Subject: Bench milling machines for college workshops

Dear design office,

We buy equipment for the technical colleges in our region. Trainees queue for a few large mills, and we want each of them to cut plastic, wood and aluminium at a bench. We will tender a framework for about 200 desktop CNC milling machines a year. Bids are scored on price and spares, so wearing parts must be catalogue items that we can still buy in ten years.

The machine must stay within 650 mm wide, 750 mm deep and 550 mm high at every position of its axes, and weigh no more than 55 kg, so that two people can lift it. We need travels of at least 320 mm across, 240 mm front to back and 90 mm vertically, and work 100 mm high must pass through. Speeds are 100 mm/s horizontally and 50 mm/s vertically. The table carries 10 kg and takes our fixtures, which use M6 screws on a 20 mm grid. The spindle gives 500 W, runs to 12,000 rpm and takes our ER11 collets. Allow for 400 N sideways at the cutter and 400 N down on the table. Aluminium parts should hold 0.1 mm. The machine must measure each new cutter's length itself.

Our control cabinets are bought separately. They hold the controller and room for motor drivers, and supply 48 V DC up to 36 A and 24 V DC at 1 A. No mains may enter the machine. The emergency stop follows ISO 13850, and a door switch must be able to join its circuit. Colleges build their own guards and need points to fix them to. Air at 6 bar and cutting oil are on hand for cooling. Expect chips and oil mist.

We aim to pay under 6,000 euros each without the cabinet, with no tooling charge. We assume the usual shop for your trade: machining, sheet metal, welding, painting and printing in house or nearby, with foundries, moulders, extruders, grinders, platers and board assemblers on call.

Kind regards,
Equipment purchasing

**Design reasoning**

**What the bench and the cutter ask for**

Three limits shape the machine: 650 mm of width, 550 mm of height and 55 kg. The main load is 400 N sideways at the cutter. At the bottom of its travel the collet nut hangs 180 mm below the middle of the gantry's guides, so that load arrives with 72 N m of tilt. The table sees 400 N down plus 10 kg of work. Each drive must push 400 N and still have force left for friction and acceleration.

**The table moves, the gantry stands still**

A moving gantry would need less bench depth. It would also carry the carriage and head (about 9 kg by estimate), a 4 kg back plate, and then the beams, columns and rails. The laden table is about 15 kg. Depth is the looser limit, so the table moves in Y under a fixed gantry.

A cast-iron bed would damp better, but it needs a pattern, and a 10 mm plate of 576 x 600 mm already weighs 25 kg before any ribs. The base is therefore two 40 x 80 aluminium profiles between 9.5 mm end plates, with two 30 x 30 profiles inside for the Y rails. It measures 576 x 600 x 80 mm and needs no dies or patterns, which suits the ban on tooling charges.

**Three motors inside the envelope**

In Y the servo sits in line with its screw, through a clamp coupling, and ends about 6 mm before the rear plate. The saddle is a U whose arms pass the motor. The motor mount reaches 79 mm above the bench and the saddle's top is at 77 mm, so 8 mm risers lift the table clear.

The same in-line drive on X would reach 221 mm beyond the screw's shoulder, to 427 mm left of centre. The machine would then be at least 715 mm wide. The X servo lies behind the back plate instead and drives by a 1:1 toothed belt. A Z motor on top of its screw would reach about 577 mm, so it hangs behind the carriage, also with a belt. The highest point is the carriage itself, at 481 mm.

**Screws, guides and their forces**

All axes use 12 mm ball screws of 5 mm lead and size 15 profile rails with four blocks each. Ground screws would be more accurate. The price leads us to rolled C7 screws, whose class allows about 0.05 mm over 300 mm.

- **Y:** 1.27 N m x 2π x 0.9 / 0.005 m gives about 1,400 N.
- **X:** the same servo is limited to 9 A, so that the belt sees no more than 100 N of pull. It is rated at 1,000 N, with 1,300 N at the limit.
- **Z:** 600 N rated from a closed-loop stepper, against 400 N of cut and about 33 N of head weight. The head turns its screw back with about 0.024 N m. We expect the stepper's detent torque to hold that without a brake, and this needs a test. A broken belt would still drop the head on a hand, so a spring-applied brake must hold the screw itself, on a longer drive end, since the pulley fills the present one. This is missed so far: the brake's seat on the carriage and a way for its lead through the drag chain have to be worked out.

At 100 mm/s a screw turns at 1,200 rpm, and the servos reach 3,000 rpm. At 50 mm/s the Z screw turns at 600 rpm; the stepper's torque there has to be taken from its maker's curve.

The X rails stand 100 mm apart. Under 400 N front to back, the lower pair of blocks carries 400 x 230 / 100 = 920 N, or 460 N each. The Z blocks stand only 64 mm apart, so their lower pair carries 400 x 225 / 64 = 1,406 N, or about 700 N each. Both are far below the rating of 11.4 kN. Stiffness governs, not guide strength.

Two angular-contact bearings hold each screw at its driven end. A 608 bearing at the other end is free to slide. Each nut has 0.25 mm of play all round in its housing and finds the screw's line before its flange screws are tightened.

**A gantry that resists sway**

Each column is 20 x 80 mm aluminium, stiff front to back and weak sideways. A 26 mm foot backs its lowest 83 mm, and a knee brace backs the length from there to the lower beam. Two 40 x 40 beams carry the X rails. A 6.35 mm steel back plate, 576 x 140 mm, closes the frame against racking. Gussets tie the feet to the base.

**Why the carriage is two plates**

The carriage rises well above the gantry, so it must pass in front of the top cover. The cover's edge lies 12 mm ahead of the X blocks' faces. A 13 mm adapter plate on the blocks brings the 12 mm carriage past it with 1 mm to spare. It also lets us reach the block screws, some of which lie behind the Z rails.

The Z plate is 12 mm thick and relieved for the screw. It carries the 55 mm spindle in a two-part clamp. A thicker plate would be stiffer but add mass to the head.

**Table, tool length and cooling**

The table is 320 x 280 x 12.5 mm with 411 M6 threads: one 20 mm grid and a second one between its holes. A tool setter rides on an arm at x = 178 mm. The spindle reaches 183.5 mm to each side, so it covers the table's full width and the setter. A siphon mist cooler draws oil from an open bottle with the 6 bar air, so no pump is needed.

**Stopping safely, and keeping oil out**

The cabinet's 48 V and 24 V arrive through two keyed connectors at the rear. The latching emergency stop has two contacts, each on a channel of its own through the interface board to a safety relay in the cabinet. A door switch with two contacts joins both channels there, at terminals that we leave unbridged, so that nothing runs without a guard. A single contactor could weld and keep the drives live, so the relay drops two, in series in the 48 V line, and won't start again unless both have opened. It also waits until the start button is let go, so a stuck button starts nothing. This circuit isn't in the model yet: there a relay on the board feeds a single contactor. The board and the control cable's contacts have to be laid out anew.

The board sits in a box on the left profile's inner face, under a gasketed lid, with rubber grips round the cables. A drag chain on the gantry carries the carriage's cables and two tubes.

**Two hundred a year without dies**

Profiles are sawn from stock sections and tapped in jigs. The aluminium plates are milled, because they need seats, recesses or pin holes. The two steel plates, the setter's arm, sheet covers, inserts and sheet brackets are laser cut, and bent where needed. Screw supports are milled and bored from C45. The board box and the rail stops are printed in PA12, since a mould would not pay at this volume. Rails, screws, bearings and belts are catalogue sizes.

**Building and servicing it**

The Y axis goes together first, open on all sides, then the base closes round it. The gantry is built on the bench and set on two pins. Carriage, Z drive and head follow from the front, then the cables. With the head lowered, a hex key reaches the Z nut's screws from above. Slotted brackets tension both belts.

**Against the brief**

- **Envelope:** met. It is about 590 mm wide, because the drag chain's bend passes the right column by some 13 mm at full travel. Depth is 638 mm over the stop button and rear socket, without mating plugs, and height is 481 mm. A brake on top of the Z screw has 69 mm left above that. Guards must leave room for the chain.
- **Mass:** 42 to 46 kg estimated; to be tested on a scale.
- **Travels:** met as drawn, with 367, 270 and 109 mm between buffers; the catalogue screws must keep at least 320, 240 and 90 mm. The rear 11 mm of the table is out of the spindle's reach.
- **Work height:** met, with 120 mm under the gantry. Over 100 mm work, about 21 mm remains below the raised collet nut and 13 mm below the mist nozzle, so a cutter that stands out further won't clear such work.
- **Speeds:** met by motor speed on X and Y, not shown on Z without the stepper's curve; to be tested under load.
- **400 N loads and 10 kg:** met by drives and guides; frame deflection and the spindle's bearings to be tested.
- **0.1 mm in aluminium:** to be tested. The 12 mm Z plate, narrow floor plate and open end plates together may give about 0.1 mm front to back under 130 N, so metal needs light finishing cuts. The screws' 0.05 mm comes on top and leaves such cuts about 65 N at most; we must ask the buyer whether the controller can correct it.
- **M6 grid, ER11, 500 W and 12,000 rpm:** met, though eight places of the grid hold the table's own screws and two the setter's arm. The second grid has all its 195 threads free.
- **Cutter length:** met by the setter.
- **Supply:** no mains enters. The 36 A limit isn't shown to hold: an estimated 33 A at every motor's peak leaves only 3 A, so the peaks must be worked out from the makers' data and the drivers' limits set to suit. The stepper's and the spindle's drivers go into the cabinet. The brief promises only room for drivers, so we deliver these two, the safety relay and its two contactors with each machine, within its price. Whether the cabinet has room for the relay and the contactors, and enough current at 24 V for them and the Z brake, must still be checked.
- **Stop and door switch:** planned on two channels, with a second contactor in case one welds, but still to be drawn; ISO 13850 function to be tested.
- **Guards:** met, with M3 threads round the base. Cutter, belts and screws run open, so the machine must not run without a guard.
- **Air and oil:** met for connection; cooling to be tested.
- **Chips and mist:** to be tested. The guides and screws rely on brushes, wipers, seals and the plates above them, as there are no bellows.
- **Spares:** met for guides, bearings and belts by standard sizes; missed for the ball screws, whose size is standard but whose ends are machined to order. They must change to catalogue screws with catalogue ends, on Z with room for the brake; supports and travels have to be worked out to suit. Not shown for the spindle, drag chain and brushes, for which catalogue types have to be named. Ten years of supply depends on the contracts.
- **Price:** not costed; a priced parts list, with the cabinet parts we deliver, must be set against the 6,000 euros before release. Rolled screws, stock profiles, a stepper on Z and the absence of dies serve it.
- **Volume:** 200 a year suits every process chosen.

**A head that can drop, screws made to order, a stop with one contactor**

Three changes asked for above are not in the model that follows: the Z brake, the catalogue ball screws and the two-channel stop circuit. All three hold up its release.

design.py (build123d, millimetres) builds the pieces and their assembly, and ends with product, the parts list, where each made piece names the folder of its shop programs. Its other words: bodies: what moves as one, the first standing still; joins: how the copies of a body hold; joints: a tree, each at 0 in the pose drawn; holds_by: the pair that keeps a setting, or hand, or load; stops: copies that meet at the end of a range; couples: gears, screws, belts and cables; cables: drawn only; order: each copy with the way it comes from, and how far; show: about six seconds of the product at work; slings: cloth or cord fast to two bodies; in_place: wound, tied or threaded where it sits; carries: the load of its use; yearly: how many are made in a year; spec: the ratings, loads, sizes and flows of such a product; drives: what moves each axis; tools: tool points with their payload; unit: two parts of one bought reducer or screw. Part 1 of 4:

FILE: design.py
"""Desktop CNC mill: fixed gantry, table on Y, carriage on X, spindle head on Z."""
import math
from functools import cache
from typing import NamedTuple

from build123d import *


LOW, HIGH = (Align.CENTER, Align.CENTER, Align.MIN), (Align.CENTER, Align.CENTER, Align.MAX)
RIGHT, LEFT, REAR, FRONT, UP, DOWN = (1, 0, 0), (-1, 0, 0), (0, 1, 0), (0, -1, 0), (0, 0, 1), (0, 0, -1)

# ---------------------------------------------------------------- standard sizes
PITCH = {3: 0.5, 4: 0.7, 5: 0.8, 6: 1.0, 8: 1.25}
CLEARANCE = {3: 3.4, 4: 4.5, 5: 5.5, 6: 6.6, 8: 9.0}
COUNTERBORE = {4: 8.0, 5: 9.5, 6: 11.0, 8: 14.0}
CAP_HEAD = {3: 5.5, 4: 7.0, 5: 8.5, 6: 10.0, 8: 13.0}
KEY = {3: 2.5, 4: 3, 5: 4, 6: 5, 8: 6}
SMALL_KEY = {3: 2, 4: 2.5, 5: 3}
SUNK_HEAD = 2.24  # ISO 10642 head, in diameters
WASHER, WAVE_WASHER = (4.3, 9, 0.8), (4.3, 9, 0.5)  # ISO 7089 and DIN 137 M4: bore, outside, thickness
LEAD_IN = 0.4
DOWEL_D, DOWEL_SEAT, PRESS, SLIP, DOWEL_SLOT = 4, 6, -0.02, 0.02, 3  # ISO 2338 pins, their holes, and the travel that a slot leaves them
DOWELS = {"Foot dowel": 12, "Gantry dowel": 10, "Floor dowel": 10, "Support dowel": 32, "Mount dowel": 12, "Nut dowel": 12, "Table dowel": 20,
          "Adapter dowel": 12, "Rail dowel": 8, "Clamp dowel": 12}
THIN, SHEET, PANEL, STOUT, PLATE = 1.52, 1.9, 2.66, 3.04, 6.35  # stock gauges

# slot 8 profiles: side, lip, cavity width, depth of its straight wall, depth of its floor
SLOT = 8.2
SERIES_40, SERIES_30 = (40, 4.5, 20, 7.5, 12.3), (30, 2.1, 16.5, 4.6, 9)
PROFILE_CORNER, PROFILE_VOID, PROFILE_CORE = 1.5, 5.5, 6.8  # the cores take M8
SLOT_NUT_W, SLOT_NUT_BEVEL, SLOT_NUT_NECK, SLOT_NUT_RIB = 13.5, 2.2, 7.8, 1.2  # slot nuts and nut bars
SLOT_NUT_L, SLOT_NUT_END, SLOT_NUT_BALL, SLOT_NUT_T, NUT_BAR_T = 22, 8, 3.5, {SERIES_40: 6.4, SERIES_30: 5.5}, 4.2

# size 15 profile rail and its square block
RAIL_W, RAIL_H, RAIL_WAIST, RAIL_PITCH, RAIL_SINK, RAIL_HEAD = 15, 15, 11, 60, 5.3, 7.5
BLOCK_W, BLOCK_H, BLOCK_GAP, BLOCK_L, BLOCK_STEEL, BLOCK_SEAL, BLOCK_HOLES = 34, 28, 4.3, 61.4, 39.4, 3, 26
RAIL_L, PLUG_D, PLUG_T = 500, 7.6, 1.1
RAIL_HOLES = [RAIL_PITCH * k for k in range(-4, 5)]

# ball screw 12 x 5, its nut, and supports of the BK10 and BF10 pattern
SCREW_D, LEAD, GROOVE = 12, 5, 1.1
JOURNAL_D, JOURNAL_L, DRIVE_D, DRIVE_L, FLAT = 10, 36, 8, 21, 0.5
NUT_D, NUT_L, NUT_FLANGE_D, NUT_FLANGE_T, NUT_FLATS, NUT_PCD = 24, 30, 40, 10, 30, 32
FIXED_BEARING, FLOATING_BEARING = (10, 26, 8), (8, 22, 7)  # 7000 and 608: bore, outside, width
BEARING_GRIP = 0.008  # the 608 sits on a seat m5, behind a circlip
SUPPORT_W, SUPPORT_CENTRE, SUPPORT_SHOULDER, SUPPORT_BOSS, SUPPORT_PITCH, SUPPORT_SEAT = 59, 22, 10.5, 34, 46, 8
FIXED_L, FIXED_ROWS, FIXED_LIP_D, FLOATING_L, FLOATING_ROWS = 25, 13, 17, 20, (-15, -4)
SPACER_D, SPACER_L, LOCK_NUT_FLATS, LOCK_NUT_L = 14, 5.5, 16, 8  # the lock nut preloads the pair, which stands back to back
COVER_T, COVER_PITCH, COVER_BORE, COVER_GAP = 5, 25, 22, 0.4  # the cover stands off its housing, so that it clamps the outer rings
COVER_SPIGOT = FIXED_L + COVER_GAP - SPACER_L - 2 * FIXED_BEARING[2]
HOUSING_W, HOUSING_L, HOUSING_BACK, HOUSING_H, HOUSING_PITCH = 44, 36, 16, 18, (34, 20)
HOUSING_SEAT_W = HOUSING_W + 0.2
HOUSING_BORE = NUT_D + 0.5  # each nut finds its screw's line: its flange screws are tightened last, when the slide is bolted down
BUMPER_L, BUMPER_SPIGOT, BUMPER_BORE, BUMPER_HEAD, BUMPER_BARB = 8, 3, 15, 30, 0.5

# motors with the NEMA 23 face, their bracket, pulleys and belts (HTD 3M, 9 wide)
MOTOR_W, MOTOR_PITCH, PILOT_D, PILOT_H, MOTOR_FLANGE = 57, 47.14, 38.1, 1.6, 10
SERVO_L, SERVO_SHAFT, STEPPER_L, STEPPER_SHAFT = 134, 28, 76, 21
DRIVER_W, DRIVER_L, DRIVER_TOP, SERVO_CAP, STEPPER_CAP = 52, 66, 46, 22, 10
POWER_SOCKET, SIGNAL_SOCKET, DIP_SWITCH = (-8, -112, 15, 2), (0, -92, 28, 7), (9, -112, 13, 5)  # on the drive: y, z, length, ways
SOCKET_W, SOCKET_DEEP, PLUG_OUT = 8, 6, 4
BRACKET_W, BRACKET_TOP, BRACKET_CENTRE, BRACKET_FOOT, BRACKET_RIB, BRACKET_SLIDE = 78, 30, 42, 52, 16, 2
BRACKET_PITCH, BRACKET_ROWS, STOUT_BEND = 26, (-14, -31), 3
BRACKET_SLIT = DRIVE_D + 1  # a motor's shaft lifts out through it while the bracket stays
MOUNT_WALL, MOUNT_FOOT, MOUNT_RIB, MOUNT_RIB_TOP, MOUNT_R = 8, 6, 5, 24, 8.5  # the Y servo's mount is milled and bored in line with the screw; its walls
MOUNT_BORE, MOUNT_DOWELS, SUPPORT_DOWELS, HOUSING_DOWELS = PILOT_D + 2 * SLIP, 44, 32, HOUSING_PITCH[0]
BELT_PITCH, BELT_W, BELT_CENTRES, X_TEETH, Z_TEETH = 3, 9, 70.5, 24, 20
PULLEY_HUB, PULLEY_FLANGE, PULLEY_FACE, PULLEY_GAP = 7.5, 1.2, 10.3, 2
COUPLING_D, COUPLING_L = 25, 30

# ---------------------------------------------------------------- base
BASE_W, BASE_H, PROFILE_L, END_T = 576, 80, 581, 9.5
SIDE_X = BASE_W / 2 - SERIES_40[0] / 2
GUARD_OFFSET, GUARD_Y, GUARD_X = 8.3, (-150, -10, 266), (-277, -139, 0, 139, 277)  # tapped for an enclosure: cutter, belts and screws run open
Y_RAIL_X, FLOOR_TOP = 90, 7
Y_PROFILE_Z, Y_RAIL_Z = FLOOR_TOP + SERIES_30[0] / 2, FLOOR_TOP + SERIES_30[0]
FLOOR_W, FLOOR_Y, FLOOR_ROWS = 210, (46, 190), (58, 98, 138, 178)
FLOOR_DOWEL_OFFSET, FLOOR_DOWEL_Y, FLOOR_DOWEL_SEAT = 11.6, 118, 4.5  # a pin in each profile's corner takes the Y screw's thrust
END_SCREW_L, END_SCREW_HEAD = 20, 5  # DIN 7984 M8
INSERT_X, INSERT_W, INSERT_H, INSERT_PITCH, INSERT_PLAY = 198, 84, 66, (74, 57), 0.2
INSERT_R = 2.5  # the corners of the recess keep the cutter's radius
OPENING_W, OPENING_H, OPENING_R = 76, 50, 5
DISPLAY, DISPLAY_Y, KNOB_AT, KNOB_D, ROCKER, ROCKER_AT = (58, 25), 9.5, (-15.5, -14.5), 7.3, (13.5, 8.5), (14.5, -14.5)
START_X, EMERGENCY_X, BUTTON_D, SOCKET_D, CONNECTOR, CONNECTOR_PITCH, CONNECTOR_DEPTH = -13, 23, 22, 24, (47, 27), 40, 18
MUSHROOM_D, MUSHROOM_H, MUSHROOM_TRAVEL, MUSHROOM_STEM, COLLAR_D, COLLAR_H = 40, 15, 5, 16, (36, 30), 11  # emergency stop, ISO 13850

# ---------------------------------------------------------------- Y axis and table
Y_SCREW_Z, Y_SHOULDER, Y_MOTOR_Y, Y_BLOCK_Y = FLOOR_TOP + BRACKET_CENTRE, 62, 149, 72
Y_THREAD = Y_SHOULDER + PROFILE_L / 2 - FLOATING_L
SUPPORT_RISER_H = Y_SCREW_Z - SUPPORT_CENTRE - FLOOR_TOP
SADDLE_Z, SADDLE_T, SADDLE_HALF, SADDLE_NOSE, SADDLE_NOSE_W = Y_RAIL_Z + BLOCK_H, 12, 108, -134, 116
SADDLE_BAY_W, SADDLE_BAY_Y, SADDLE_R = 110, -84, 10  # the bay passes the support and the motor
SADDLE_GROOVE = Y_SCREW_Z + HOUSING_H - SADDLE_Z
RISER_W, RISER_L, RISER_T = 20, 170, 8
TABLE_W, TABLE_D, TABLE_T, TABLE_PITCH, TABLE_GRID, TABLE_SCREW_Y = 320, 280, 12.5, 20, (16, 14), (-70, -30, 30, 70)
TABLE_Z = SADDLE_Z + SADDLE_T + RISER_T
BRUSH_L, BRUSH_T, BRUSH_H, BRUSH_PITCH = 200, 4, 25, 70
SETTER_AT, SETTER_D, SETTER_H, SETTER_PITCH, ARM_ROOT, ARM_W = (178, -5), 27, 24, 16, 138, 40
FLAG_X, FLAG_W, FLAG_H, FLAG_LEG, FLAG_NOTCH, FLAG_PITCH, FLAG_ROW, FLAG_SLIDE = -44, 24, 24, 20, (7, 9), 12, 11, 1.5
SENSOR_W, SENSOR_L, SENSOR_PITCH, SENSOR_ROW, SENSOR_GRIP = 18, 36, 11, 7, 15  # proximity switch: its top finds steel at 8
SENSOR_WAIST, SENSOR_WAIST_H, SENSOR_RIB = (14, 20), 11, 5
FLAG_GAP = 5  # from the flag to the Y sensor when the buffer meets, which gives 3.5 at most
Y_SENSOR_AT = (-46, 27)

# ---------------------------------------------------------------- gantry
GANTRY_Y, COLUMN_T, COLUMN_D, GANTRY_TOP, COLUMN_TONGUE = 129, 20, 80, 360, 10
COLUMN_H = GANTRY_TOP - BASE_H
FOOT_T, FOOT_H, FOOT_ROWS, FOOT_PITCH, FOOT_COVER_ROW = 26, 83, (20, 60), 40, 43
FOOT_X = BASE_W / 2 - COLUMN_TONGUE - FOOT_T
TONGUE_GAP, GANTRY_DOWEL_OFFSET = 0.5, 7.8  # the column bears on its foot alone; a pin in each side profile's lip squares the gantry
BELT_RELIEF, BELT_RELIEF_DEPTH, BELT_RELIEF_R = 38, 5, 8.5  # the X belt passes the pulley's end through this pocket of the left column
KNEE_LEG, KNEE_T, KNEE_W, KNEE_R, KNEE_ROW, KNEE_GRIP, KNEE_MOUTH = 54, 6, 28, 46, 26, 8, 20
GUSSET_LEG, GUSSET_T, GUSSET_W, GUSSET_WEB, GUSSET_R = 78, 6, 35, 5, 6
GUSSET_COVER_BEND, GUSSET_COVER_GAP = 1.5, 0.5
X_Z, X_RAIL_PITCH, X_BLOCK_X = 290, 100, 32
BEAM_L, BEAM_Y, BACK_Y = BASE_W - 2 * COLUMN_T, GANTRY_Y + SERIES_40[0] / 2, GANTRY_Y + COLUMN_D / 2
BACK_H, BACK_EDGE_X, BACK_SCREW_X = X_RAIL_PITCH + SERIES_40[0], 278, (-139, 0, 139)
BELT_WINDOW = (-267, -249, -24, 18)
X_SCREW_Y, X_SHOULDER, X_THREAD, X_NUT_X = BACK_Y - SUPPORT_CENTRE, -206, 429, -4.5
TOP_SCREW_X, SHELF_SCREW_X = (-166, -54, 54, 166), (-175, 175)  # the shelf's screws stand beyond the table's sides
STOP_X, STOP_L, STOP_W, STOP_H, STOP_SEAT = (BEAM_L + RAIL_L) / 4, 16, 19, 17, 9.5  # the stops keep the blocks on their rails, 1 clear of rail and column
X_BAR_L = BEAM_L - 4
TAB_X, TAB_W, TAB_Z, TAB_PITCH, TAB_ROW = -33, 30, (338, 400), 14, 347
SENSOR_BRACKET_GAP, SENSOR_BRACKET_L = 2.9, 19

# ---------------------------------------------------------------- carriage: heights from the X screw
CARRIAGE_X, CARRIAGE_W, CARRIAGE_T, ADAPTER_T = 4.5, 128, 12, 13
CARRIAGE_Y = GANTRY_Y - BLOCK_H - ADAPTER_T - CARRIAGE_T
CARRIAGE_BOTTOM, ADAPTER_TOP, CARRIAGE_TOP = -69, 68, 191
ADAPTER_SEAT, ADAPTER_ROWS, ADAPTER_DOWELS = 5.2, (-50, -20, 20, 50), 72
NOTCH_W, NOTCH_FLOOR, NOTCH_R, EAR_STEP, EAR_H = 40, 168, 6, 3, 9
CHANNEL_W, CHANNEL_DEPTH, CHANNEL_TOP, CHANNEL_R = SUPPORT_W + 0.1, 6, 163, 6  # its walls line up the screw's supports
CARRIAGE_SIDE_ROWS, Z_SENSOR_AT, Z_SENSOR_L = (-55, 15, 106, 176), (33, 180), 30
TARGET_X, TARGET_W, TARGET_H, TARGET_PITCH = -18, 20, 24, 12  # steel, 2 over the X sensor for the last 6 of the travel
Z_RAIL_X, Z_BLOCK_Z, Z_RAIL_L = 47, 32, CARRIAGE_TOP - CARRIAGE_BOTTOM
Z_RAIL_MID = (CARRIAGE_TOP + CARRIAGE_BOTTOM) / 2
Z_RAIL_HOLES = [RAIL_PITCH * k for k in range(2, -3, -1)]
RAIL_DOWEL_SEAT = 5  # the left Z rail is pushed against two pins
Z_SCREW_Y, Z_SHOULDER, Z_THREAD = CARRIAGE_Y + CHANNEL_DEPTH - SUPPORT_CENTRE, 131, 171
X_HOUSING_H = X_SCREW_Y - GANTRY_Y + BLOCK_H

# drag chain, lying on its side
CHAIN_T, CHAIN_H, CHAIN_SIDE, CHAIN_BAR, CHAIN_FLOOR, CHAIN_LINKS, CHAIN_SCREWS = 15, 20, 2.5, 1.6, 2, (13, 7, 7), 8
CHAIN_REAR_Y, CHAIN_FRONT_Y = BACK_Y + PLATE - CHAIN_T / 2, CARRIAGE_Y + CARRIAGE_T + CHAIN_T / 2
CHAIN_R, CHAIN_Z = (CHAIN_REAR_Y - CHAIN_FRONT_Y) / 2, GANTRY_TOP + PANEL + CHAIN_H / 2
CHAIN_PITCH = 2 * CHAIN_R * math.sin(math.pi / 2 / CHAIN_LINKS[1])
CHAIN_BEND_X = TAB_X + (CHAIN_LINKS[0] - 0.5) * CHAIN_PITCH
CHAIN_END_X = CHAIN_BEND_X - (CHAIN_LINKS[2] - 0.5) * CHAIN_PITCH

# ---------------------------------------------------------------- head: heights from the middle of the Z blocks
HEAD_Z, HEAD_T, HEAD_BOTTOM, HEAD_TOP, Z_NUT_Z = 377, 12, -146, 51, -9
HEAD_Y = CARRIAGE_Y - BLOCK_H - HEAD_T
HEAD_RELIEF = HEAD_Y + HEAD_T - Z_SCREW_Y + HOUSING_H
HEAD_SPARE_AT, HEAD_SIDE_ROW = (28.5, -62), -134
Z_FLAG_X, Z_FLAG_LIFT, Z_FLAG_EARLY = (31, 38), 1.4, 4  # a steel finger under the right blocks meets the Z sensor before the top stop
Z_FLAG_SHOULDER, Z_FLAG_SCREW, Z_FLAG_PITCH = 15, 18.5, 24  # it lies against a shoulder milled in the nut housing's back
SPINDLE_D, SPINDLE_CAN, SPINDLE_NOSE, SPINDLE_SHAFT_D, SPINDLE_SHAFT_L, SPINDLE_LEADS = 55, 120, 21, 16, 32, 84
COLLET_NUT_D, COLLET_NUT_L = 19, 13  # ER11
INLINE_D, INLINE_X, INLINE_PLUG_L, INLINE_SOCKET_L = 14, 43, 18, 22  # the spindle's lead ends in a plug on the Z plate
CLAMP_Z, CLAMP_W, CLAMP_H, CLAMP_GAP, CLAMP_PITCH = -127, 84, 38, 1, (70, 21)
CAP_EAR, CAP_FRONT, CAP_FLAT, CAP_R = 18, 32, 25, 8.5
MIST_X, MIST, MIST_ROWS, MIST_VALVES = -57.5, (24, 38, 44), (10, 34), (14, 30)
MIST_AIR, MIST_FEED, AIR_FITTING, FEED_FITTING = (4, -6), (-3, 9), (13, 20), (10, 15)
HOSE = [(-3, 9, -10), (-3, 9, -26), (-9, 12, -37), (-19, 15, -44), (-34, 19, -45), (-33, 9, -55), (-26, 4, -63)]
NOZZLE_TIP = (6, -17, -74)
HOSE_BORE, OIL_TUBE, OIL_TUBE_BEND, OIL_TUBE_TOP, NOZZLE_MOUTH = 4.4, (1, 1.6), 3, 25, 2.8  # the air runs round the oil's tube and draws it at the mouth

# interface board in its sealed box, inside the left profile
BOARD_Y, BOARD_W, BOARD_H, BOARD_T, BOARD_PITCH = 138, 120, 60, 1.6, (104, 40)
REAR_PLUGS, FRONT_PLUGS = 31, -37
BOARD_PLUGS = {  # where each socket stands, and its cable's diameter
    "Y servo": (REAR_PLUGS, -25.5, 4), "tool setter": (REAR_PLUGS, -14, 3), "control": (REAR_PLUGS, -7, 5), "steps": (REAR_PLUGS, 0, 5),
    "Z sensor": (REAR_PLUGS, 7, 3), "X sensor": (REAR_PLUGS, 14, 3), "X servo": (REAR_PLUGS, 25.5, 4),
    "Y sensor": (FRONT_PLUGS, -12, 3), "speed panel": (FRONT_PLUGS, -4, 3), "start": (FRONT_PLUGS, 4, 3), "stop": (FRONT_PLUGS, 12, 3)}
CABLE_D = {"X power": 6, "Y power": 6, "stepper": 4, "encoder": 4, "spindle": 5.5, "spindle lead": 5, "air": 4, "coolant": 4, "earth": 3,
           **{name: plug[2] for name, plug in BOARD_PLUGS.items()}}
CABLE_BEND, PLUG_FLOOR = 3.3, 0.5  # a cable's bend, in diameters
CLIP_T, CLIP_W, CLIP_SLIT, CLIP_BEND, CLIP_REACH, CLIP_HOLE, CLIP_THREAD = 1.2, 10, 0.2, 1, 8, 4.4, 6.1  # nylon P-clips for M4
BOX_W, BOX_H, BOX_ROOM, BOX_FLOOR, BOARD_LIFT, BOX_BOSS = 144, 70, (124, 62), 2.5, 6, 8
GRIP_W, GRIP_H, GRIP_T, GRIP_LEDGE, GRIP_Z = 62, 5, 6, 2, BOARD_LIFT + BOARD_T + 17  # two rubber halves close round the cables of each end
BOX_RIM, GASKET_T, GASKET_SQUEEZE, LID_PITCH, LID_INSERT = GRIP_Z + GRIP_H, 3, 1, (BOX_W + BOX_BOSS, 68), (3, 4, 6)

X_NUT, Y_NUT, Z_NUT = CARRIAGE_X + X_NUT_X - X_SHOULDER, Y_SHOULDER - SADDLE_NOSE - HOUSING_L, X_Z + Z_SHOULDER - HEAD_Z - Z_NUT_Z
X_RANGE = [NUT_FLANGE_T + BUMPER_L - X_NUT, X_THREAD - X_NUT - HOUSING_L - BUMPER_L]
Y_RANGE = [Y_NUT + HOUSING_L + BUMPER_L - Y_THREAD, Y_NUT - NUT_FLANGE_T - BUMPER_L]
Z_RANGE = [Z_NUT + HOUSING_L + BUMPER_L - Z_THREAD, Z_NUT - NUT_FLANGE_T - BUMPER_L]


# ---------------------------------------------------------------- features that the pieces share
def frame(origin, x, z):
    return Location(Plane(origin, x_dir=x, z_dir=z))


def both(half, middle=0):
    return (middle - half, middle + half)


def spots(xs, ys, zs):
    """Every combination of the given coordinates."""
    many = lambda v: v if isinstance(v, (tuple, list)) else (v,)
    return [(x, y, z) for x in many(xs) for y in many(ys) for z in many(zs)]


def block_holes(half):
    """Where the screws of two guide blocks lie, along or across their rails."""
    return [v for middle in both(half) for v in both(BLOCK_HOLES / 2, middle)]


class Holes(NamedTuple):
    """Like holes for screws or pins of one size. depth is the hole's, or the thread's; a blind one is drilled further by its run-out."""
    kind: str
    size: int
    mouths: list
    way: tuple
    depth: float
    seat: float = 0
    runout: float = 0
    fine: float = 0
    fit: float = 0
    along: tuple = ()

    @property
    def pitch(self):
        return self.fine or PITCH[self.size]

    @property
    def drill(self):
        return {"tapped": round(self.size - self.pitch + 0.01, 1), "reamed": self.size - 0.1}.get(self.kind, CLEARANCE[self.size])

    def places(self, sunk=0):
        return [Location(Plane(Vector(at) + Vector(self.way) * sunk, z_dir=-Vector(self.way))) for at in self.mouths]

    def seats(self, *copies):
        """Where the screws' heads bear, on each copy of the piece."""
        return [copy * place for copy in copies for place in self.places(self.seat)]


def clear(size, mouths, depth, way=DOWN):
    return Holes("clear", size, mouths, way, depth)


def bored(size, mouths, depth, seat, way=DOWN):
    return Holes("counterbored", size, mouths, way, depth, seat)


def sunk(size, mouths, depth, way=DOWN):
    return Holes("countersunk", size, mouths, way, depth)


def tapped(size, mouths, depth, way=DOWN, fine=0):
    return Holes("tapped", size, mouths, way, depth, fine=fine)


def blind(size, mouths, depth, way=DOWN):
    return Holes("tapped", size, mouths, way, depth, runout=round(1.7 * PITCH[size], 1))


def reamed(mouths, depth, fit, way=DOWN, runout=1):
    return Holes("reamed", DOWEL_D, mouths, way, depth, depth, runout, fit=fit)


def slotted(mouths, depth, along, way=DOWN):
    """A slot holds its pin across its length only."""
    return Holes("slotted", DOWEL_D, mouths, way, depth, fit=2 * SLIP, along=along)


def drill(table):
    """Cuts a piece's holes."""
    for holes in table.values():
        if holes.kind == "slotted":
            with BuildSketch(*[Plane(at, x_dir=holes.along, z_dir=holes.way) for at in holes.mouths]) as slots:
                SlotCenterToCenter(DOWEL_SLOT, holes.size + holes.fit)
            extrude(slots.sketch, holes.depth, dir=holes.way, mode=Mode.SUBTRACT)
            continue
        with Locations(*holes.places()):
            if holes.kind == "counterbored":
                CounterBoreHole(holes.drill / 2, COUNTERBORE[holes.size] / 2, holes.seat, holes.depth)
            elif holes.kind == "countersunk":
                CounterSinkHole(holes.drill / 2, SUNK_HEAD * holes.size / 2, holes.depth, 90)
            elif holes.kind == "reamed":
                CounterSinkHole((holes.size + holes.fit) / 2, holes.size / 2 + 0.3, holes.depth, 90)
            else:
                Hole((holes.size if holes.kind == "tapped" else holes.drill) / 2, holes.depth)
            if holes.runout:
                Hole(holes.drill / 2, holes.depth + holes.runout)


def outline(corners):
    """A face through corners (x, y) or (x, y, radius)."""
    with BuildSketch() as flat:
        with BuildLine():
            Polyline(*[c[:2] for c in corners], close=True)
        make_face()
        for x, y, radius in (c for c in corners if len(c) > 2):
            fillet(flat.vertices().sort_by_distance((x, y, 0))[0], radius)
    face = flat.sketch.face()
    return face if face.normal_at().Z > 0 else -face


def rectangle(x0, x1, y0, y1, *radius):
    return [(x0, y0, *radius), (x1, y0, *radius), (x1, y1, *radius), (x0, y1, *radius)]


def symmetric(half):
    """An outline from its right half, listed upward."""
    return [*half, *[(-x, *rest) for x, *rest in reversed(half)]]


def circles(part, diameter):
    return part.edges().filter_by(GeomType.CIRCLE).filter_by(lambda e: abs(2 * e.radius - diameter) < 0.01)


class Bent(NamedTuple):
    """Sheet with square flanges. The web's corners run anticlockwise; a flange rises from the web's edge of that number,
    and its corners are measured along that edge and up from the end of the bend."""
    gauge: float
    radius: float
    web: list
    flanges: dict

    def edge(self, number):
        start, end = Vector(self.web[number]), Vector(self.web[(number + 1) % len(self.web)])
        along = (end - start).normalized()
        return start, along, along.cross(Vector(UP)), (end - start).length


class Clip(NamedTuple):
    """A P-clip round a taped bundle: its bore, its screw, the way from there to the bundle, the normal of the face, and the cables round
    the bundle's rim; any other cable runs in the middle."""
    bore: int
    screw: tuple
    toward: tuple
    normal: tuple
    rim: tuple = ()

    @property
    def place(self):
        return frame(self.screw, self.toward, self.normal)

    def hole(self, piece):
        return tuple(round(v, 3) for v in (piece.inverse() * Pos(self.screw)).position)

    def lane(self, name=""):
        at = Vector(CLIP_REACH + self.bore / 2, 0, CLIP_T + self.bore / 2)
        if name in self.rim:
            sizes = [CABLE_D[other] for other in self.rim]
            turn = 360 * (sum(sizes[:self.rim.index(name)]) + CABLE_D[name] / 2) / sum(sizes)
            at += Vector((self.bore - CABLE_D[name]) / 2, 0).rotate(Axis.Y, -turn)
        return (self.place * Pos(at)).position

    def through(self, name, way, before=12, after=12):
        """The corners of a cable before and behind the clip."""
        return [tuple(self.lane(name) + Vector(way) * along) for along in (-before, after)]


def fold(sheet):
    """Adds the web, its bends and its flanges."""
    extrude(outline(sheet.web), sheet.gauge)
    rise = sheet.gauge + sheet.radius
    for number, corners in sheet.flanges.items():
        start, along, out, length = sheet.edge(number)
        section = Plane(start, x_dir=along, z_dir=out) * outline(rectangle(0, length, 0, sheet.gauge))
        revolve(section, Axis(start + (0, 0, rise), -along), 90)
        extrude(Plane(start + out * sheet.radius + (0, 0, rise), x_dir=along, z_dir=out) * outline(corners), sheet.gauge, dir=out)


# ---------------------------------------------------------------- where the groups stand
SIDES = [frame((side * SIDE_X, 0, BASE_H / 2), (-side, 0, 0), FRONT) for side in (-1, 1)]
Y_PROFILES = [frame((x, 0, Y_PROFILE_Z), RIGHT, FRONT) for x in both(Y_RAIL_X)]
FRONT_PLATE, REAR_PLATE = frame((0, -PROFILE_L / 2, BASE_H / 2), RIGHT, FRONT), frame((0, PROFILE_L / 2, BASE_H / 2), LEFT, REAR)
INSERTS = [plate * Pos(x, 0, END_T - PANEL) for plate in (FRONT_PLATE, REAR_PLATE) for x in both(INSERT_X)]
DISPLAY_INSERT, BUTTON_INSERT, POWER_INSERT, SIGNAL_INSERT = INSERTS
FLOOR = Pos(0, 0, FLOOR_TOP)
COLUMNS = [frame((side * BASE_W / 2, GANTRY_Y, BASE_H), (0, side, 0), (side, 0, 0)) for side in (-1, 1)]
FEET = [column * Pos(0, 0, -COLUMN_TONGUE) for column in COLUMNS]
GUSSETS = [column * Pos(way * COLUMN_D / 2, 0, -GUSSET_W) * Rot(0, 0, 45 - 45 * way) for column in COLUMNS for way in (1, -1)]
GUSSET_COVERS = [foot * Pos(0, 0, -FOOT_T - THIN) for foot in FEET]
BEAMS = [frame((0, BEAM_Y, z), REAR, RIGHT) for z in both(X_RAIL_PITCH / 2, X_Z)]
BACK = frame((0, BACK_Y + PLATE, X_Z), RIGHT, FRONT)
TOP, SHELF = Pos(0, GANTRY_Y, GANTRY_TOP), Pos(0, GANTRY_Y, X_Z - BACK_H / 2 - SHEET)
KNEES = [frame((side * BEAM_L / 2, BEAM_Y, SHELF.position.Z), (-side, 0, 0), (0, -side, 0)) for side in (-1, 1)]
TAB = frame((TAB_X, BACK_Y + PLATE, TAB_ROW), LEFT, REAR)
SADDLE, TABLE = Pos(0, 0, SADDLE_Z), Pos(0, 0, TABLE_Z)
RISERS = [Pos(x, 0, SADDLE_Z + SADDLE_T) for x in both(Y_RAIL_X)]
BRUSHES = [frame((side * SADDLE_HALF, 0, SADDLE_Z + SADDLE_T / 2), (0, side, 0), (side, 0, 0)) for side in (-1, 1)]
FLAG_ROOT = SENSOR_W + FLAG_GAP - PROFILE_L / 2 - Y_RANGE[0] + STOUT + STOUT_BEND
FLAG = frame((FLAG_X, FLAG_ROOT, SADDLE_Z), LEFT, DOWN)
SETTER, ARM = Pos(*SETTER_AT, TABLE_Z), Pos(0, 0, TABLE_Z - PLATE)
CARRIAGE, HEAD = frame((CARRIAGE_X, CARRIAGE_Y, X_Z), RIGHT, FRONT), frame((CARRIAGE_X, HEAD_Y, HEAD_Z), RIGHT, FRONT)
ADAPTER = CARRIAGE * Pos(0, 0, -CARRIAGE_T)
TARGET, Z_FLAG = ADAPTER * Pos(TARGET_X, 0, -ADAPTER_T) * Rot(180, 0, 0), HEAD * Pos(0, 0, Z_FLAG_LIFT - HEAD_T - BLOCK_H)
SPINDLE = Pos(CARRIAGE_X, 0, HEAD_Z + CLAMP_Z)
MISTER = SPINDLE * Pos(MIST_X, HEAD_Y - MIST[1] / 2, 0)
BOX = frame((SERIES_40[0] / 2 - SIDE_X, BOARD_Y, BASE_H / 2), REAR, RIGHT)
BOARD, GASKET, LID = [BOX * Pos(0, 0, z) for z in (BOARD_LIFT, BOX_RIM, BOX_RIM + GASKET_T - GASKET_SQUEEZE)]
GRIP_X = (BOX_W + BOX_ROOM[0]) / 4
FRONT_GRIPS, REAR_GRIPS = [[BOX * frame((x, 0, GRIP_Z), REAR, (way, 0, 0)) * Pos(0, 0, -GRIP_T / 2) for way in (1, -1)] for x in both(GRIP_X)]

X_RAILS = [frame((0, GANTRY_Y, z), RIGHT, FRONT) for z in both(X_RAIL_PITCH / 2, X_Z)]
Y_RAILS = [frame((x, 0, Y_RAIL_Z), REAR, UP) for x in both(Y_RAIL_X)]
Z_RAILS = [CARRIAGE * Pos(x, Z_RAIL_MID) * Rot(0, 0, 90) for x in both(Z_RAIL_X)]
BLOCKS = [rail * Pos(x) for rails, xs in ((X_RAILS, both(X_BLOCK_X, CARRIAGE_X)), (Y_RAILS, both(Y_BLOCK_Y)), (Z_RAILS, both(Z_BLOCK_Z, HEAD_Z - X_Z - Z_RAIL_MID)))
          for rail in rails for x in xs]
STOPS = [rail * Pos(x) for rail in X_RAILS for x in both(STOP_X)]

# each screw's place: its shoulder at the origin, the thread along +z, the supports' feet toward -y; in the order X, Y, Z
SCREWS = [frame((X_SHOULDER, X_SCREW_Y, X_Z), UP, RIGHT), frame((0, Y_SHOULDER, Y_SCREW_Z), RIGHT, FRONT),
          frame((CARRIAGE_X, Z_SCREW_Y, X_Z + Z_SHOULDER), RIGHT, DOWN)]
X_SCREW, Y_SCREW, Z_SCREW = SCREWS
NUTS = [screw * Pos(0, 0, z) for screw, z in zip(SCREWS, (X_NUT, Y_NUT, Z_NUT))]
FAR_ENDS = [screw * Pos(0, 0, z) for screw, z in zip(SCREWS, (X_THREAD, Y_THREAD, Z_THREAD))]
FIXED_BEARINGS = [screw * Pos(0, 0, -SPACER_L - k * FIXED_BEARING[2]) for screw in SCREWS for k in (1, 2)]
SPACERS = [screw * Pos(0, 0, z) for screw in SCREWS for z in (-SPACER_L, -2 * SPACER_L - 2 * FIXED_BEARING[2])]
LOCK_NUT_Z = -2 * SPACER_L - 2 * FIXED_BEARING[2] - LOCK_NUT_L
END_BUMPERS = [nut * Pos(0, 0, HOUSING_L) for nut in NUTS]
COVERS = [screw * Pos(0, 0, -FIXED_L - COVER_GAP) for screw in SCREWS]
PULLEY_START = JOURNAL_L + 1
X_PULLEY, Z_PULLEY = [screw * Pos(0, 0, -PULLEY_START) * Rot(180, 0, 0) for screw in (X_SCREW, Z_SCREW)]
COUPLING = Y_SCREW * Pos(0, 0, -(JOURNAL_L + DRIVE_L + Y_MOTOR_Y - SERVO_SHAFT - Y_SHOULDER) / 2)

# each motor's place: its flange at the origin, the shaft along +z, the bracket's foot toward -y
X_MOTOR = frame((X_SHOULDER - PULLEY_START + PULLEY_GAP, X_SCREW_Y + BELT_CENTRES, X_Z), UP, LEFT)
Y_MOTOR = frame((0, Y_MOTOR_Y, Y_SCREW_Z), RIGHT, FRONT)
Z_MOTOR_UP = Z_SHOULDER + PULLEY_START - PULLEY_GAP
Z_MOTOR = frame((CARRIAGE_X, Z_SCREW_Y + BELT_CENTRES, X_Z + Z_MOTOR_UP), RIGHT, UP)
X_ROTOR, Z_ROTOR = X_MOTOR * Rot(0, 0, 180 / X_TEETH), Z_MOTOR * Rot(0, 0, 180 / Z_TEETH)
X_BELT, Z_BELT = [motor * Pos(0, 0, PULLEY_GAP + PULLEY_HUB + PULLEY_FLANGE + PULLEY_FACE / 2) * Rot(0, 0, -90) for motor in (X_MOTOR, Z_MOTOR)]
SERVOS, BELT_MOTORS = [X_MOTOR, Y_MOTOR], [X_MOTOR, Z_MOTOR]
MOTOR_HEIGHTS = (X_SCREW_Y + BELT_CENTRES - BACK_Y - PLATE, Z_SCREW_Y + BELT_CENTRES - CARRIAGE_Y - CARRIAGE_T)
BRACKETS = [motor * Pos(0, BRACKET_CENTRE - height, STOUT) * Rot(0, 180, 0) for motor, height in zip(BELT_MOTORS, MOTOR_HEIGHTS)]
POWER_PLUGS, SIGNAL_PLUGS = [[motor * frame((DRIVER_TOP, y, z), REAR, RIGHT) for motor in SERVOS] for y, z, _, _ in (POWER_SOCKET, SIGNAL_SOCKET)]
SENSOR_BRACKET = COVERS[0] * Pos(0, 0, -COVER_T - STOUT)
SENSOR_SEAT, SENSOR_START = SUPPORT_BOSS / 2 + SENSOR_BRACKET_GAP + STOUT, 7
SENSORS = [SENSOR_BRACKET * frame((0, SENSOR_SEAT, SENSOR_START), UP, REAR), frame((Y_SENSOR_AT[0], -PROFILE_L / 2, Y_SENSOR_AT[1]), UP, REAR)]
Z_SENSOR = CARRIAGE * Pos(*Z_SENSOR_AT)

# clips of the cables, and the lug of the earth lead
REAR_CLIPS = [Clip(14, (x, PROFILE_L / 2, 70), DOWN, FRONT, ("X power", "stepper", "air", "coolant", "spindle", "Y servo")) for x in both(110)]
BACK_CLIP = Clip(16, (-191, BACK_Y + PLATE, 243), DOWN, REAR, ("spindle", "X servo", "X power", "encoder", "air", "stepper", "coolant"))
CHAIN_CLIP = Clip(14, (-86, BACK_Y + PLATE, 330), LEFT, REAR, ("air", "encoder", "Z sensor", "spindle", "coolant", "stepper"))
CARRIAGE_CLIP = Clip(10, (CARRIAGE_X + CARRIAGE_W / 2, CARRIAGE_Y + CARRIAGE_T + 5, 345), FRONT, RIGHT, ("coolant", "spindle", "air"))
TUBE_CLIP = Clip(8, (CARRIAGE_X + Z_RAIL_X, HEAD_Y, 310), UP, FRONT, ("air", "coolant"))
INLINE_CLIP = Clip(INLINE_D, (CARRIAGE_X + Z_RAIL_X, HEAD_Y, 362), DOWN, FRONT)
INLINE = frame((INLINE_X, *tuple(INLINE_CLIP.lane())[1:]), UP, RIGHT)
FRONT_CLIPS = [Clip(6, (x, -PROFILE_L / 2, 61), UP, REAR, ("start", "stop")) for x in both(125)]
X_SENSOR_CLIP = Clip(3, (-248.5, BACK_Y + PLATE, 240), LEFT, REAR)
SETTER_CLIPS = [Clip(3, (Y_RAIL_X + SERIES_30[0] / 2, y, Y_PROFILE_Z), DOWN, RIGHT) for y in (205, 10)]
SIDE_CLIPS = [Clip(7, (SERIES_40[0] / 2 - SIDE_X, y, SERIES_40[0] / 2), UP, RIGHT, ("stop", "start", "Y sensor", "speed panel")) for y in (20, -190)]
CLIPS = [*REAR_CLIPS, BACK_CLIP, CHAIN_CLIP, CARRIAGE_CLIP, TUBE_CLIP, INLINE_CLIP, *FRONT_CLIPS, X_SENSOR_CLIP, *SETTER_CLIPS, *SIDE_CLIPS]
CLIP_PIECES = {16: "Back clip", 14: "Loom clip", 10: "Head clip", 8: "Tube clip", 7: "Side clip", 6: "Front clip", 3: "Lead clip"}
EARTH_LUG = frame((120, PROFILE_L / 2, 18), RIGHT, FRONT)


# ---------------------------------------------------------------- profiles
def slot_corners(series, x, y, turn):
    """A T-slot in the side of the cell at x, y; turn 0 is the side toward +x."""
    side, lip, cavity, wall, floor = series
    half = [(0, SLOT / 2), (lip, SLOT / 2), (lip, cavity / 2), (wall, cavity / 2), (floor, cavity / 2 - floor + wall)]
    points = [(side / 2 - deep, -w) for deep, w in half] + [(side / 2 - deep, w) for deep, w in reversed(half)]
    return [tuple(Vector(x, y) + Vector(p).rotate(Axis.Z, turn))[:2] for p in points]


@cache
def profile_section(series, cells):
    side, _, cavity, wall, floor = series
    rows = [(k - (cells - 1) / 2) * side for k in range(cells)]
    with BuildSketch() as section:
        RectangleRounded(side, side * cells, PROFILE_CORNER)
        for y, turn in [(y, turn) for y in rows for turn in (0, 180)] + [(rows[-1], 90), (rows[0], 270)]:
            add(outline(slot_corners(series, 0, y, turn)), mode=Mode.SUBTRACT)
        with Locations(*[(0, y) for y in rows]):
            Circle(PROFILE_CORE / 2, mode=Mode.SUBTRACT)
        if series == SERIES_40:
            with GridLocations(side - 2 * PROFILE_VOID + 1, side * cells - 2 * PROFILE_VOID + 1, 2, 2):
                RectangleRounded(PROFILE_VOID, PROFILE_VOID, 1, mode=Mode.SUBTRACT)
        if cells == 2:  # the chamber between the cells
            edge, throat = side / 2 - 3, cavity / 2 - floor + wall
            add(outline(symmetric([(throat, -floor), (cavity / 2, -wall), (edge, -wall), (edge, wall), (cavity / 2, wall), (throat, floor)])), mode=Mode.SUBTRACT)
    return section.sketch.face()


def end_threads(size, rows, length, depth):
    return {"near": tapped(size, spots(0, rows, length / 2), depth), "far": tapped(size, spots(0, rows, -length / 2), depth, UP)}


SIDE_SECTION, Y_SECTION, BEAM_SECTION = (SERIES_40, 2), (SERIES_30, 1), (SERIES_40, 1)
SIDE_ROWS = both(SERIES_40[0] / 2)
SIDE_HOLES = {**end_threads(8, SIDE_ROWS, PROFILE_L, 20),
              "top": tapped(3, spots(-GUARD_OFFSET, BASE_H / 2, [-y for y in GUARD_Y]), SERIES_40[1], FRONT),
              "bottom": tapped(3, spots(-GUARD_OFFSET, -BASE_H / 2, [-y for y in GUARD_Y]), SERIES_40[1], REAR),
              "top dowel": reamed(spots(GANTRY_DOWEL_OFFSET, BASE_H / 2, -GANTRY_Y), SERIES_40[1], PRESS, FRONT, runout=0),
              "bottom dowel": reamed(spots(GANTRY_DOWEL_OFFSET, -BASE_H / 2, -GANTRY_Y), SERIES_40[1], PRESS, REAR, runout=0)}
Y_PROFILE_HOLES = {**end_threads(8, 0, PROFILE_L, 20),
                   "dowels": reamed(spots(both(FLOOR_DOWEL_OFFSET), -SERIES_30[0] / 2, -FLOOR_DOWEL_Y), FLOOR_DOWEL_SEAT, SLIP, REAR, runout=0.5)}
BEAM_HOLES = end_threads(8, 0, BEAM_L, 22)


def make_side_profile():
    with BuildPart() as profile:
        extrude(profile_section(*SIDE_SECTION), PROFILE_L / 2, both=True)
        drill(SIDE_HOLES)
    return profile.part


def make_y_profile():
    with BuildPart() as profile:
        extrude(profile_section(*Y_SECTION), PROFILE_L / 2, both=True)
        drill(Y_PROFILE_HOLES)
    return profile.part


def make_beam():
    with BuildPart() as beam:
        extrude(profile_section(*BEAM_SECTION), BEAM_L / 2, both=True)
        drill(BEAM_HOLES)
    return beam.part


# ---------------------------------------------------------------- base plates and inserts
END_OUTLINE = rectangle(*both(BASE_W / 2), *both(BASE_H / 2))
RECESSES = [rectangle(*both(INSERT_W / 2, x), *both(INSERT_H / 2), INSERT_R) for x in both(INSERT_X)]
OPENINGS = [rectangle(*both(OPENING_W / 2, x), *both(OPENING_H / 2), OPENING_R) for x in both(INSERT_X)]
END_PLATE_HOLES = {
    "profiles": bored(8, spots(both(SIDE_X), SIDE_ROWS, END_T) + spots(both(Y_RAIL_X), Y_PROFILE_Z - BASE_H / 2, END_T), END_T,
                      END_SCREW_HEAD + 0.2),
    "inserts": tapped(3, spots([x for middle in both(INSERT_X) for x in both(INSERT_PITCH[0] / 2, middle)], both(INSERT_PITCH[1] / 2), END_T - PANEL),
                      END_T - PANEL),
    "guard": blind(3, spots(GUARD_X, BASE_H / 2, END_T / 2), 6, FRONT)}
REAR_PLATE_HOLES = {
    **END_PLATE_HOLES,
    "clips": blind(4, [clip.hole(REAR_PLATE) for clip in REAR_CLIPS], CLIP_THREAD, UP),
    "earth": blind(4, [(-EARTH_LUG.position.X, EARTH_LUG.position.Z - BASE_H / 2, 0)], 6.5, UP)}
FRONT_PLATE_HOLES = {
    **END_PLATE_HOLES,
    "clips": blind(4, [clip.hole(FRONT_PLATE) for clip in FRONT_CLIPS], CLIP_THREAD, UP),
    "support": blind(4, spots(both(SUPPORT_PITCH / 2), [Y_SCREW_Z - BASE_H / 2 + y for y in FLOATING_ROWS], 0), 6.1, UP),
    "sensor": blind(3, spots(both(SENSOR_PITCH / 2, Y_SENSOR_AT[0]), Y_SENSOR_AT[1] + SENSOR_ROW - BASE_H / 2, 0), 6, UP)}


def end_plate(holes):
    with BuildPart() as plate:
        extrude(outline(END_OUTLINE), END_T)
        extrude([Pos(0, 0, END_T) * outline(recess) for recess in RECESSES], -PANEL, mode=Mode.SUBTRACT)
        extrude([outline(opening) for opening in OPENINGS], END_T, mode=Mode.SUBTRACT)
        drill(holes)
    return plate.part


def make_front_plate():
    return end_plate(FRONT_PLATE_HOLES)


def make_rear_plate():
    return end_plate(REAR_PLATE_HOLES)


INSERT_OUTLINE = rectangle(*both(INSERT_W / 2 - INSERT_PLAY), *both(INSERT_H / 2 - INSERT_PLAY), INSERT_R)
INSERT_HOLES = {"corners": sunk(3, spots(both(INSERT_PITCH[0] / 2), both(INSERT_PITCH[1] / 2), PANEL), PANEL)}
POWER_INSERT_HOLES = {**INSERT_HOLES, "connector": clear(3, spots(0, both(CONNECTOR_PITCH / 2), PANEL), PANEL)}


def insert(windows=(), rounds=(), holes=INSERT_HOLES):
    with BuildPart() as panel:
        with BuildSketch():
            add(outline(INSERT_OUTLINE))
            for at, size, radius in windows:
                with Locations(at):
                    RectangleRounded(*size, radius, mode=Mode.SUBTRACT)
            for at, diameter in rounds:
                with Locations(at):
                    Circle(diameter / 2, mode=Mode.SUBTRACT)
        extrude(amount=PANEL)
        drill(holes)
    return panel.part


def make_display_insert():
    return insert([((0, DISPLAY_Y), DISPLAY, 0.5), (ROCKER_AT, ROCKER, 0.5)], [(KNOB_AT, KNOB_D)])


def make_button_insert():
    return insert(rounds=[((x, 0), BUTTON_D + 0.3) for x in (START_X, EMERGENCY_X)])


def make_power_insert():
    return insert([((0, 0), [v + 0.5 for v in CONNECTOR], 3)], holes=POWER_INSERT_HOLES)


def make_signal_insert():
    return insert(rounds=[((0, 0), SOCKET_D + 0.3)])


FIXED_ROW_Z, MOUNT_DOWEL_ROW = both(FIXED_ROWS / 2, -FIXED_L / 2), sum(BRACKET_ROWS) / 2
FLOOR_HOLES = {
    "profiles": sunk(5, spots(both(Y_RAIL_X), FLOOR_ROWS, -PLATE), PLATE, UP),
    "support": tapped(5, spots(both(SUPPORT_PITCH / 2), [Y_SHOULDER - z for z in FIXED_ROW_Z], 0), PLATE),
    "mount": tapped(5, spots(both(BRACKET_PITCH / 2), [Y_MOTOR_Y - z for z in BRACKET_ROWS], 0), PLATE),
    "profile dowels": reamed(spots(both(Y_RAIL_X - FLOOR_DOWEL_OFFSET), FLOOR_DOWEL_Y, 0), PLATE, PRESS, runout=0),
    "support dowels": reamed(spots(both(SUPPORT_DOWELS / 2), Y_SHOULDER + FIXED_L / 2, 0), PLATE, PRESS, runout=0),
    "mount dowels": reamed(spots(both(MOUNT_DOWELS / 2), Y_MOTOR_Y - MOUNT_DOWEL_ROW, 0), PLATE, PRESS, runout=0)}


def make_floor_plate():
    with BuildPart() as plate:
        extrude(outline(rectangle(*both(FLOOR_W / 2), *FLOOR_Y, 2)), -PLATE)
        drill(FLOOR_HOLES)
    return plate.part


SUPPORT_RISER_OUTLINE = rectangle(*both(SUPPORT_W / 2), *both(FIXED_L / 2))
SUPPORT_RISER_HOLES = {"support": clear(5, spots(both(SUPPORT_PITCH / 2), both(FIXED_ROWS / 2), SUPPORT_RISER_H), SUPPORT_RISER_H),
                       "dowels": reamed(spots(both(SUPPORT_DOWELS / 2), 0, SUPPORT_RISER_H), SUPPORT_RISER_H, SLIP, runout=0)}


def make_support_riser():
    with BuildPart() as riser:
        extrude(outline(SUPPORT_RISER_OUTLINE), SUPPORT_RISER_H)
        drill(SUPPORT_RISER_HOLES)
    return riser.part

# ---------------------------------------------------------------- gantry
COLUMN_OUTLINE = rectangle(*both(COLUMN_D / 2), TONGUE_GAP, COLUMN_H)
BEAM_ROWS = both(X_RAIL_PITCH / 2, X_Z - BASE_H)


def column_holes(rear):
    """rear: 1 or -1, the column's edge that takes the back plate."""
    return {"foot": bored(5, spots(both(FOOT_PITCH / 2), FOOT_ROWS, 0), COLUMN_TONGUE, 5.5),
            "dowel": reamed(spots(0, FOOT_ROWS[0], -COLUMN_TONGUE), DOWEL_SEAT, PRESS, UP),
            "knee": blind(5, spots(rear * (BEAM_Y - GANTRY_Y), SHELF.position.Z - KNEE_ROW - BASE_H, -COLUMN_T), 13, UP),
            "beams": bored(8, spots(rear * (BEAM_Y - GANTRY_Y), BEAM_ROWS, 0), COLUMN_T, 8.2),
            "back": blind(5, spots(rear * COLUMN_D / 2, (*BEAM_ROWS, X_Z - BASE_H), BACK_EDGE_X - BASE_W / 2), 11, (-rear, 0, 0)),
            "top": blind(3, spots(both(FOOT_PITCH / 2), COLUMN_H, -COLUMN_T / 2), 7, FRONT)}


LEFT_COLUMN_HOLES, RIGHT_COLUMN_HOLES = column_holes(-1), column_holes(1)
BELT_POCKET = rectangle(*both(BELT_RELIEF / 2, GANTRY_Y - X_SCREW_Y), *both(BELT_RELIEF / 2, X_Z - BASE_H), BELT_RELIEF_R)


def make_right_column():
    with BuildPart() as column:
        extrude(outline(COLUMN_OUTLINE), -COLUMN_T)
        with Locations((0, FOOT_H / 2, -COLUMN_TONGUE)):  # the rebate stands on the foot
            Box(COLUMN_D, FOOT_H, COLUMN_T - COLUMN_TONGUE, align=HIGH, mode=Mode.SUBTRACT)
        drill(RIGHT_COLUMN_HOLES)
    return column.part


def make_left_column():
    with BuildPart() as column:
        add(make_right_column())
        mirror(about=Plane.YZ, mode=Mode.REPLACE)
        extrude(Pos(0, 0, -COLUMN_T) * outline(BELT_POCKET), BELT_RELIEF_DEPTH, mode=Mode.SUBTRACT)
    return column.part


FOOT_OUTLINE = rectangle(*both(COLUMN_D / 2), 0, FOOT_H)
FOOT_GUSSET_Z = SIDE_X - FOOT_X - FOOT_T
FOOT_HOLES = {"column": blind(5, spots(both(FOOT_PITCH / 2), FOOT_ROWS, 0), 13),
              "column's dowel": slotted(spots(0, FOOT_ROWS[0], 0), DOWEL_SEAT + 1, REAR),
              "gantry's dowel": slotted(spots(0, 0, FOOT_GUSSET_Z - GANTRY_DOWEL_OFFSET), DOWEL_SEAT + 1, UP, REAR),
              "cover": blind(4, spots(both(FOOT_PITCH / 2), FOOT_COVER_ROW, -FOOT_T), 8, UP),
              "gusset": blind(6, spots(COLUMN_D / 2, FOOT_ROWS, FOOT_GUSSET_Z), 11.5, LEFT),
              "other gusset": blind(6, spots(-COLUMN_D / 2, FOOT_ROWS, FOOT_GUSSET_Z), 11.5, RIGHT)}


def make_column_foot():
    with BuildPart() as foot:
        extrude(outline(FOOT_OUTLINE), -FOOT_T)
        drill(FOOT_HOLES)
    return foot.part


KNEE_OUTLINE = [(0, 0), (KNEE_LEG, 0), (KNEE_LEG, KNEE_T), (KNEE_T, KNEE_T, KNEE_R), (KNEE_T, KNEE_LEG), (0, KNEE_LEG)]
KNEE_HOLES = {"beam": bored(5, spots(KNEE_ROW, KNEE_MOUTH, 0), KNEE_MOUTH, KNEE_MOUTH - KNEE_GRIP, FRONT),
              "column": bored(5, spots(KNEE_MOUTH, KNEE_ROW, 0), KNEE_MOUTH, KNEE_MOUTH - KNEE_GRIP, LEFT)}


def make_knee_brace():
    with BuildPart() as brace:
        extrude(outline(KNEE_OUTLINE), KNEE_W / 2, both=True)
        drill(KNEE_HOLES)
    return brace.part


GUSSET_OUTLINE = [(0, 0), (GUSSET_LEG, 0), (GUSSET_LEG, GUSSET_T), (GUSSET_T, GUSSET_LEG), (0, GUSSET_LEG)]
GUSSET_POCKET = rectangle(GUSSET_T, GUSSET_LEG + 20, GUSSET_T, GUSSET_LEG + 20, GUSSET_R)
GUSSET_ROW = GUSSET_W - BASE_W / 2 + SIDE_X
GUSSET_HOLES = {"one leg": clear(6, spots(FOOT_ROWS, GUSSET_T, GUSSET_ROW), GUSSET_T, FRONT),
                "other leg": clear(6, spots(GUSSET_T, FOOT_ROWS, GUSSET_ROW), GUSSET_T, LEFT)}


def make_gusset():
    with BuildPart() as gusset:
        extrude(outline(GUSSET_OUTLINE), GUSSET_W)
        extrude(Pos(0, 0, GUSSET_WEB) * outline(GUSSET_POCKET), GUSSET_W, mode=Mode.SUBTRACT)
        drill(GUSSET_HOLES)
    return gusset.part


GUSSET_SLOPE = (FOOT_H - GUSSET_COVER_GAP) * math.sqrt(2)
GUSSET_COVER_FLANGE = rectangle(0, GUSSET_SLOPE, 0, FOOT_T + COLUMN_TONGUE - GUSSET_COVER_BEND)
GUSSET_COVER = Bent(THIN, GUSSET_COVER_BEND, symmetric([(COLUMN_D / 2 + FOOT_H - GUSSET_COVER_GAP, GUSSET_COVER_GAP), (COLUMN_D / 2, FOOT_H)]),
                    {0: GUSSET_COVER_FLANGE, 2: GUSSET_COVER_FLANGE})
GUSSET_COVER_HOLES = {"foot": clear(4, spots(both(FOOT_PITCH / 2), FOOT_COVER_ROW, 0), THIN, UP)}


def make_gusset_cover():
    with BuildPart() as cover:
        fold(GUSSET_COVER)
        drill(GUSSET_COVER_HOLES)
    return cover.part


BACK_HOLES = {
    "columns": clear(5, spots(both(BACK_EDGE_X), (*both(X_RAIL_PITCH / 2), 0), 0), PLATE, UP),
    "beams": clear(5, spots(BACK_SCREW_X, both(X_RAIL_PITCH / 2), 0), PLATE, UP),
    "supports": tapped(5, spots([X_SHOULDER + z for z in (*FIXED_ROW_Z, X_THREAD + FLOATING_L / 2)], both(SUPPORT_PITCH / 2), PLATE), PLATE),
    "bracket": tapped(5, spots([X_MOTOR.position.X - z for z in BRACKET_ROWS], both(BRACKET_PITCH / 2), PLATE), PLATE),
    "tab": tapped(4, spots(both(TAB_PITCH / 2, TAB_X), TAB_ROW - X_Z, PLATE), PLATE),
    "clips": tapped(4, [clip.hole(BACK) for clip in (X_SENSOR_CLIP, BACK_CLIP, CHAIN_CLIP)], PLATE, UP)}


def make_back_plate():
    with BuildPart() as plate:
        with BuildSketch():
            Rectangle(BASE_W, BACK_H)
            add(outline(rectangle(*BELT_WINDOW, 4)), mode=Mode.SUBTRACT)
        extrude(amount=PLATE)
        drill(BACK_HOLES)
    return plate.part


TOP_HOLES = {"columns": sunk(3, spots(both(BASE_W / 2 - COLUMN_T / 2), both(FOOT_PITCH / 2), PANEL), PANEL),
             "beam": sunk(3, spots(TOP_SCREW_X, BEAM_Y - GANTRY_Y, PANEL), PANEL)}


def make_top_cover():
    with BuildPart() as cover:
        extrude(outline(rectangle(*both(BASE_W / 2), -COLUMN_D / 2, COLUMN_D / 2 + PLATE, 1)), PANEL)
        drill(TOP_HOLES)
    return cover.part


SHELF_HOLES = {"beam": clear(4, spots(SHELF_SCREW_X, BEAM_Y - GANTRY_Y, 0), SHEET, UP),
               "knees": clear(5, spots(both(BEAM_L / 2 - KNEE_ROW), BEAM_Y - GANTRY_Y, 0), SHEET, UP)}


def make_shelf():
    with BuildPart() as shelf:
        extrude(outline(rectangle(*both(BEAM_L / 2 - 0.5), *both(COLUMN_D / 2), 1)), SHEET)
        drill(SHELF_HOLES)
    return shelf.part


TAB_HOLES = {"back": clear(4, spots(both(TAB_PITCH / 2), 0, STOUT), STOUT),
             "chain": tapped(3, spots(0, both(CHAIN_SCREWS / 2, CHAIN_Z - TAB_ROW), STOUT), STOUT)}


def make_chain_tab():
    with BuildPart() as tab:
        extrude(outline(rectangle(*both(TAB_W / 2), *[z - TAB_ROW for z in TAB_Z], 1)), STOUT)
        drill(TAB_HOLES)
    return tab.part


def make_rail_stop():
    with BuildPart() as stop:
        Box(STOP_L, STOP_W, STOP_H, align=LOW)
        chamfer(stop.edges().filter_by(Axis.X).group_by(Axis.Z)[-1], 2)
        drill({"screw": bored(4, spots(0, 0, STOP_H), STOP_H, STOP_H - STOP_SEAT)})
    return stop.part


# ---------------------------------------------------------------- screw supports, nut housings and motor bracket
SUPPORT_OUTLINE = symmetric([(SUPPORT_W / 2, -SUPPORT_CENTRE), (SUPPORT_W / 2, SUPPORT_SHOULDER), (SUPPORT_BOSS / 2, SUPPORT_SHOULDER),
                             (SUPPORT_BOSS / 2, SUPPORT_BOSS / 2)])
SUPPORT_DEPTH = SUPPORT_CENTRE + SUPPORT_SHOULDER
FIXED_HOLES = {"feet": bored(5, spots(both(SUPPORT_PITCH / 2), SUPPORT_SHOULDER, FIXED_ROW_Z), SUPPORT_DEPTH, SUPPORT_SEAT, FRONT),
               "cover": blind(3, spots(both(COVER_PITCH / 2), both(COVER_PITCH / 2), -FIXED_L), 8.5, UP),
               "dowels": reamed(spots(both(SUPPORT_DOWELS / 2), -SUPPORT_CENTRE, -FIXED_L / 2), DOWEL_SEAT + 1, SLIP, REAR)}
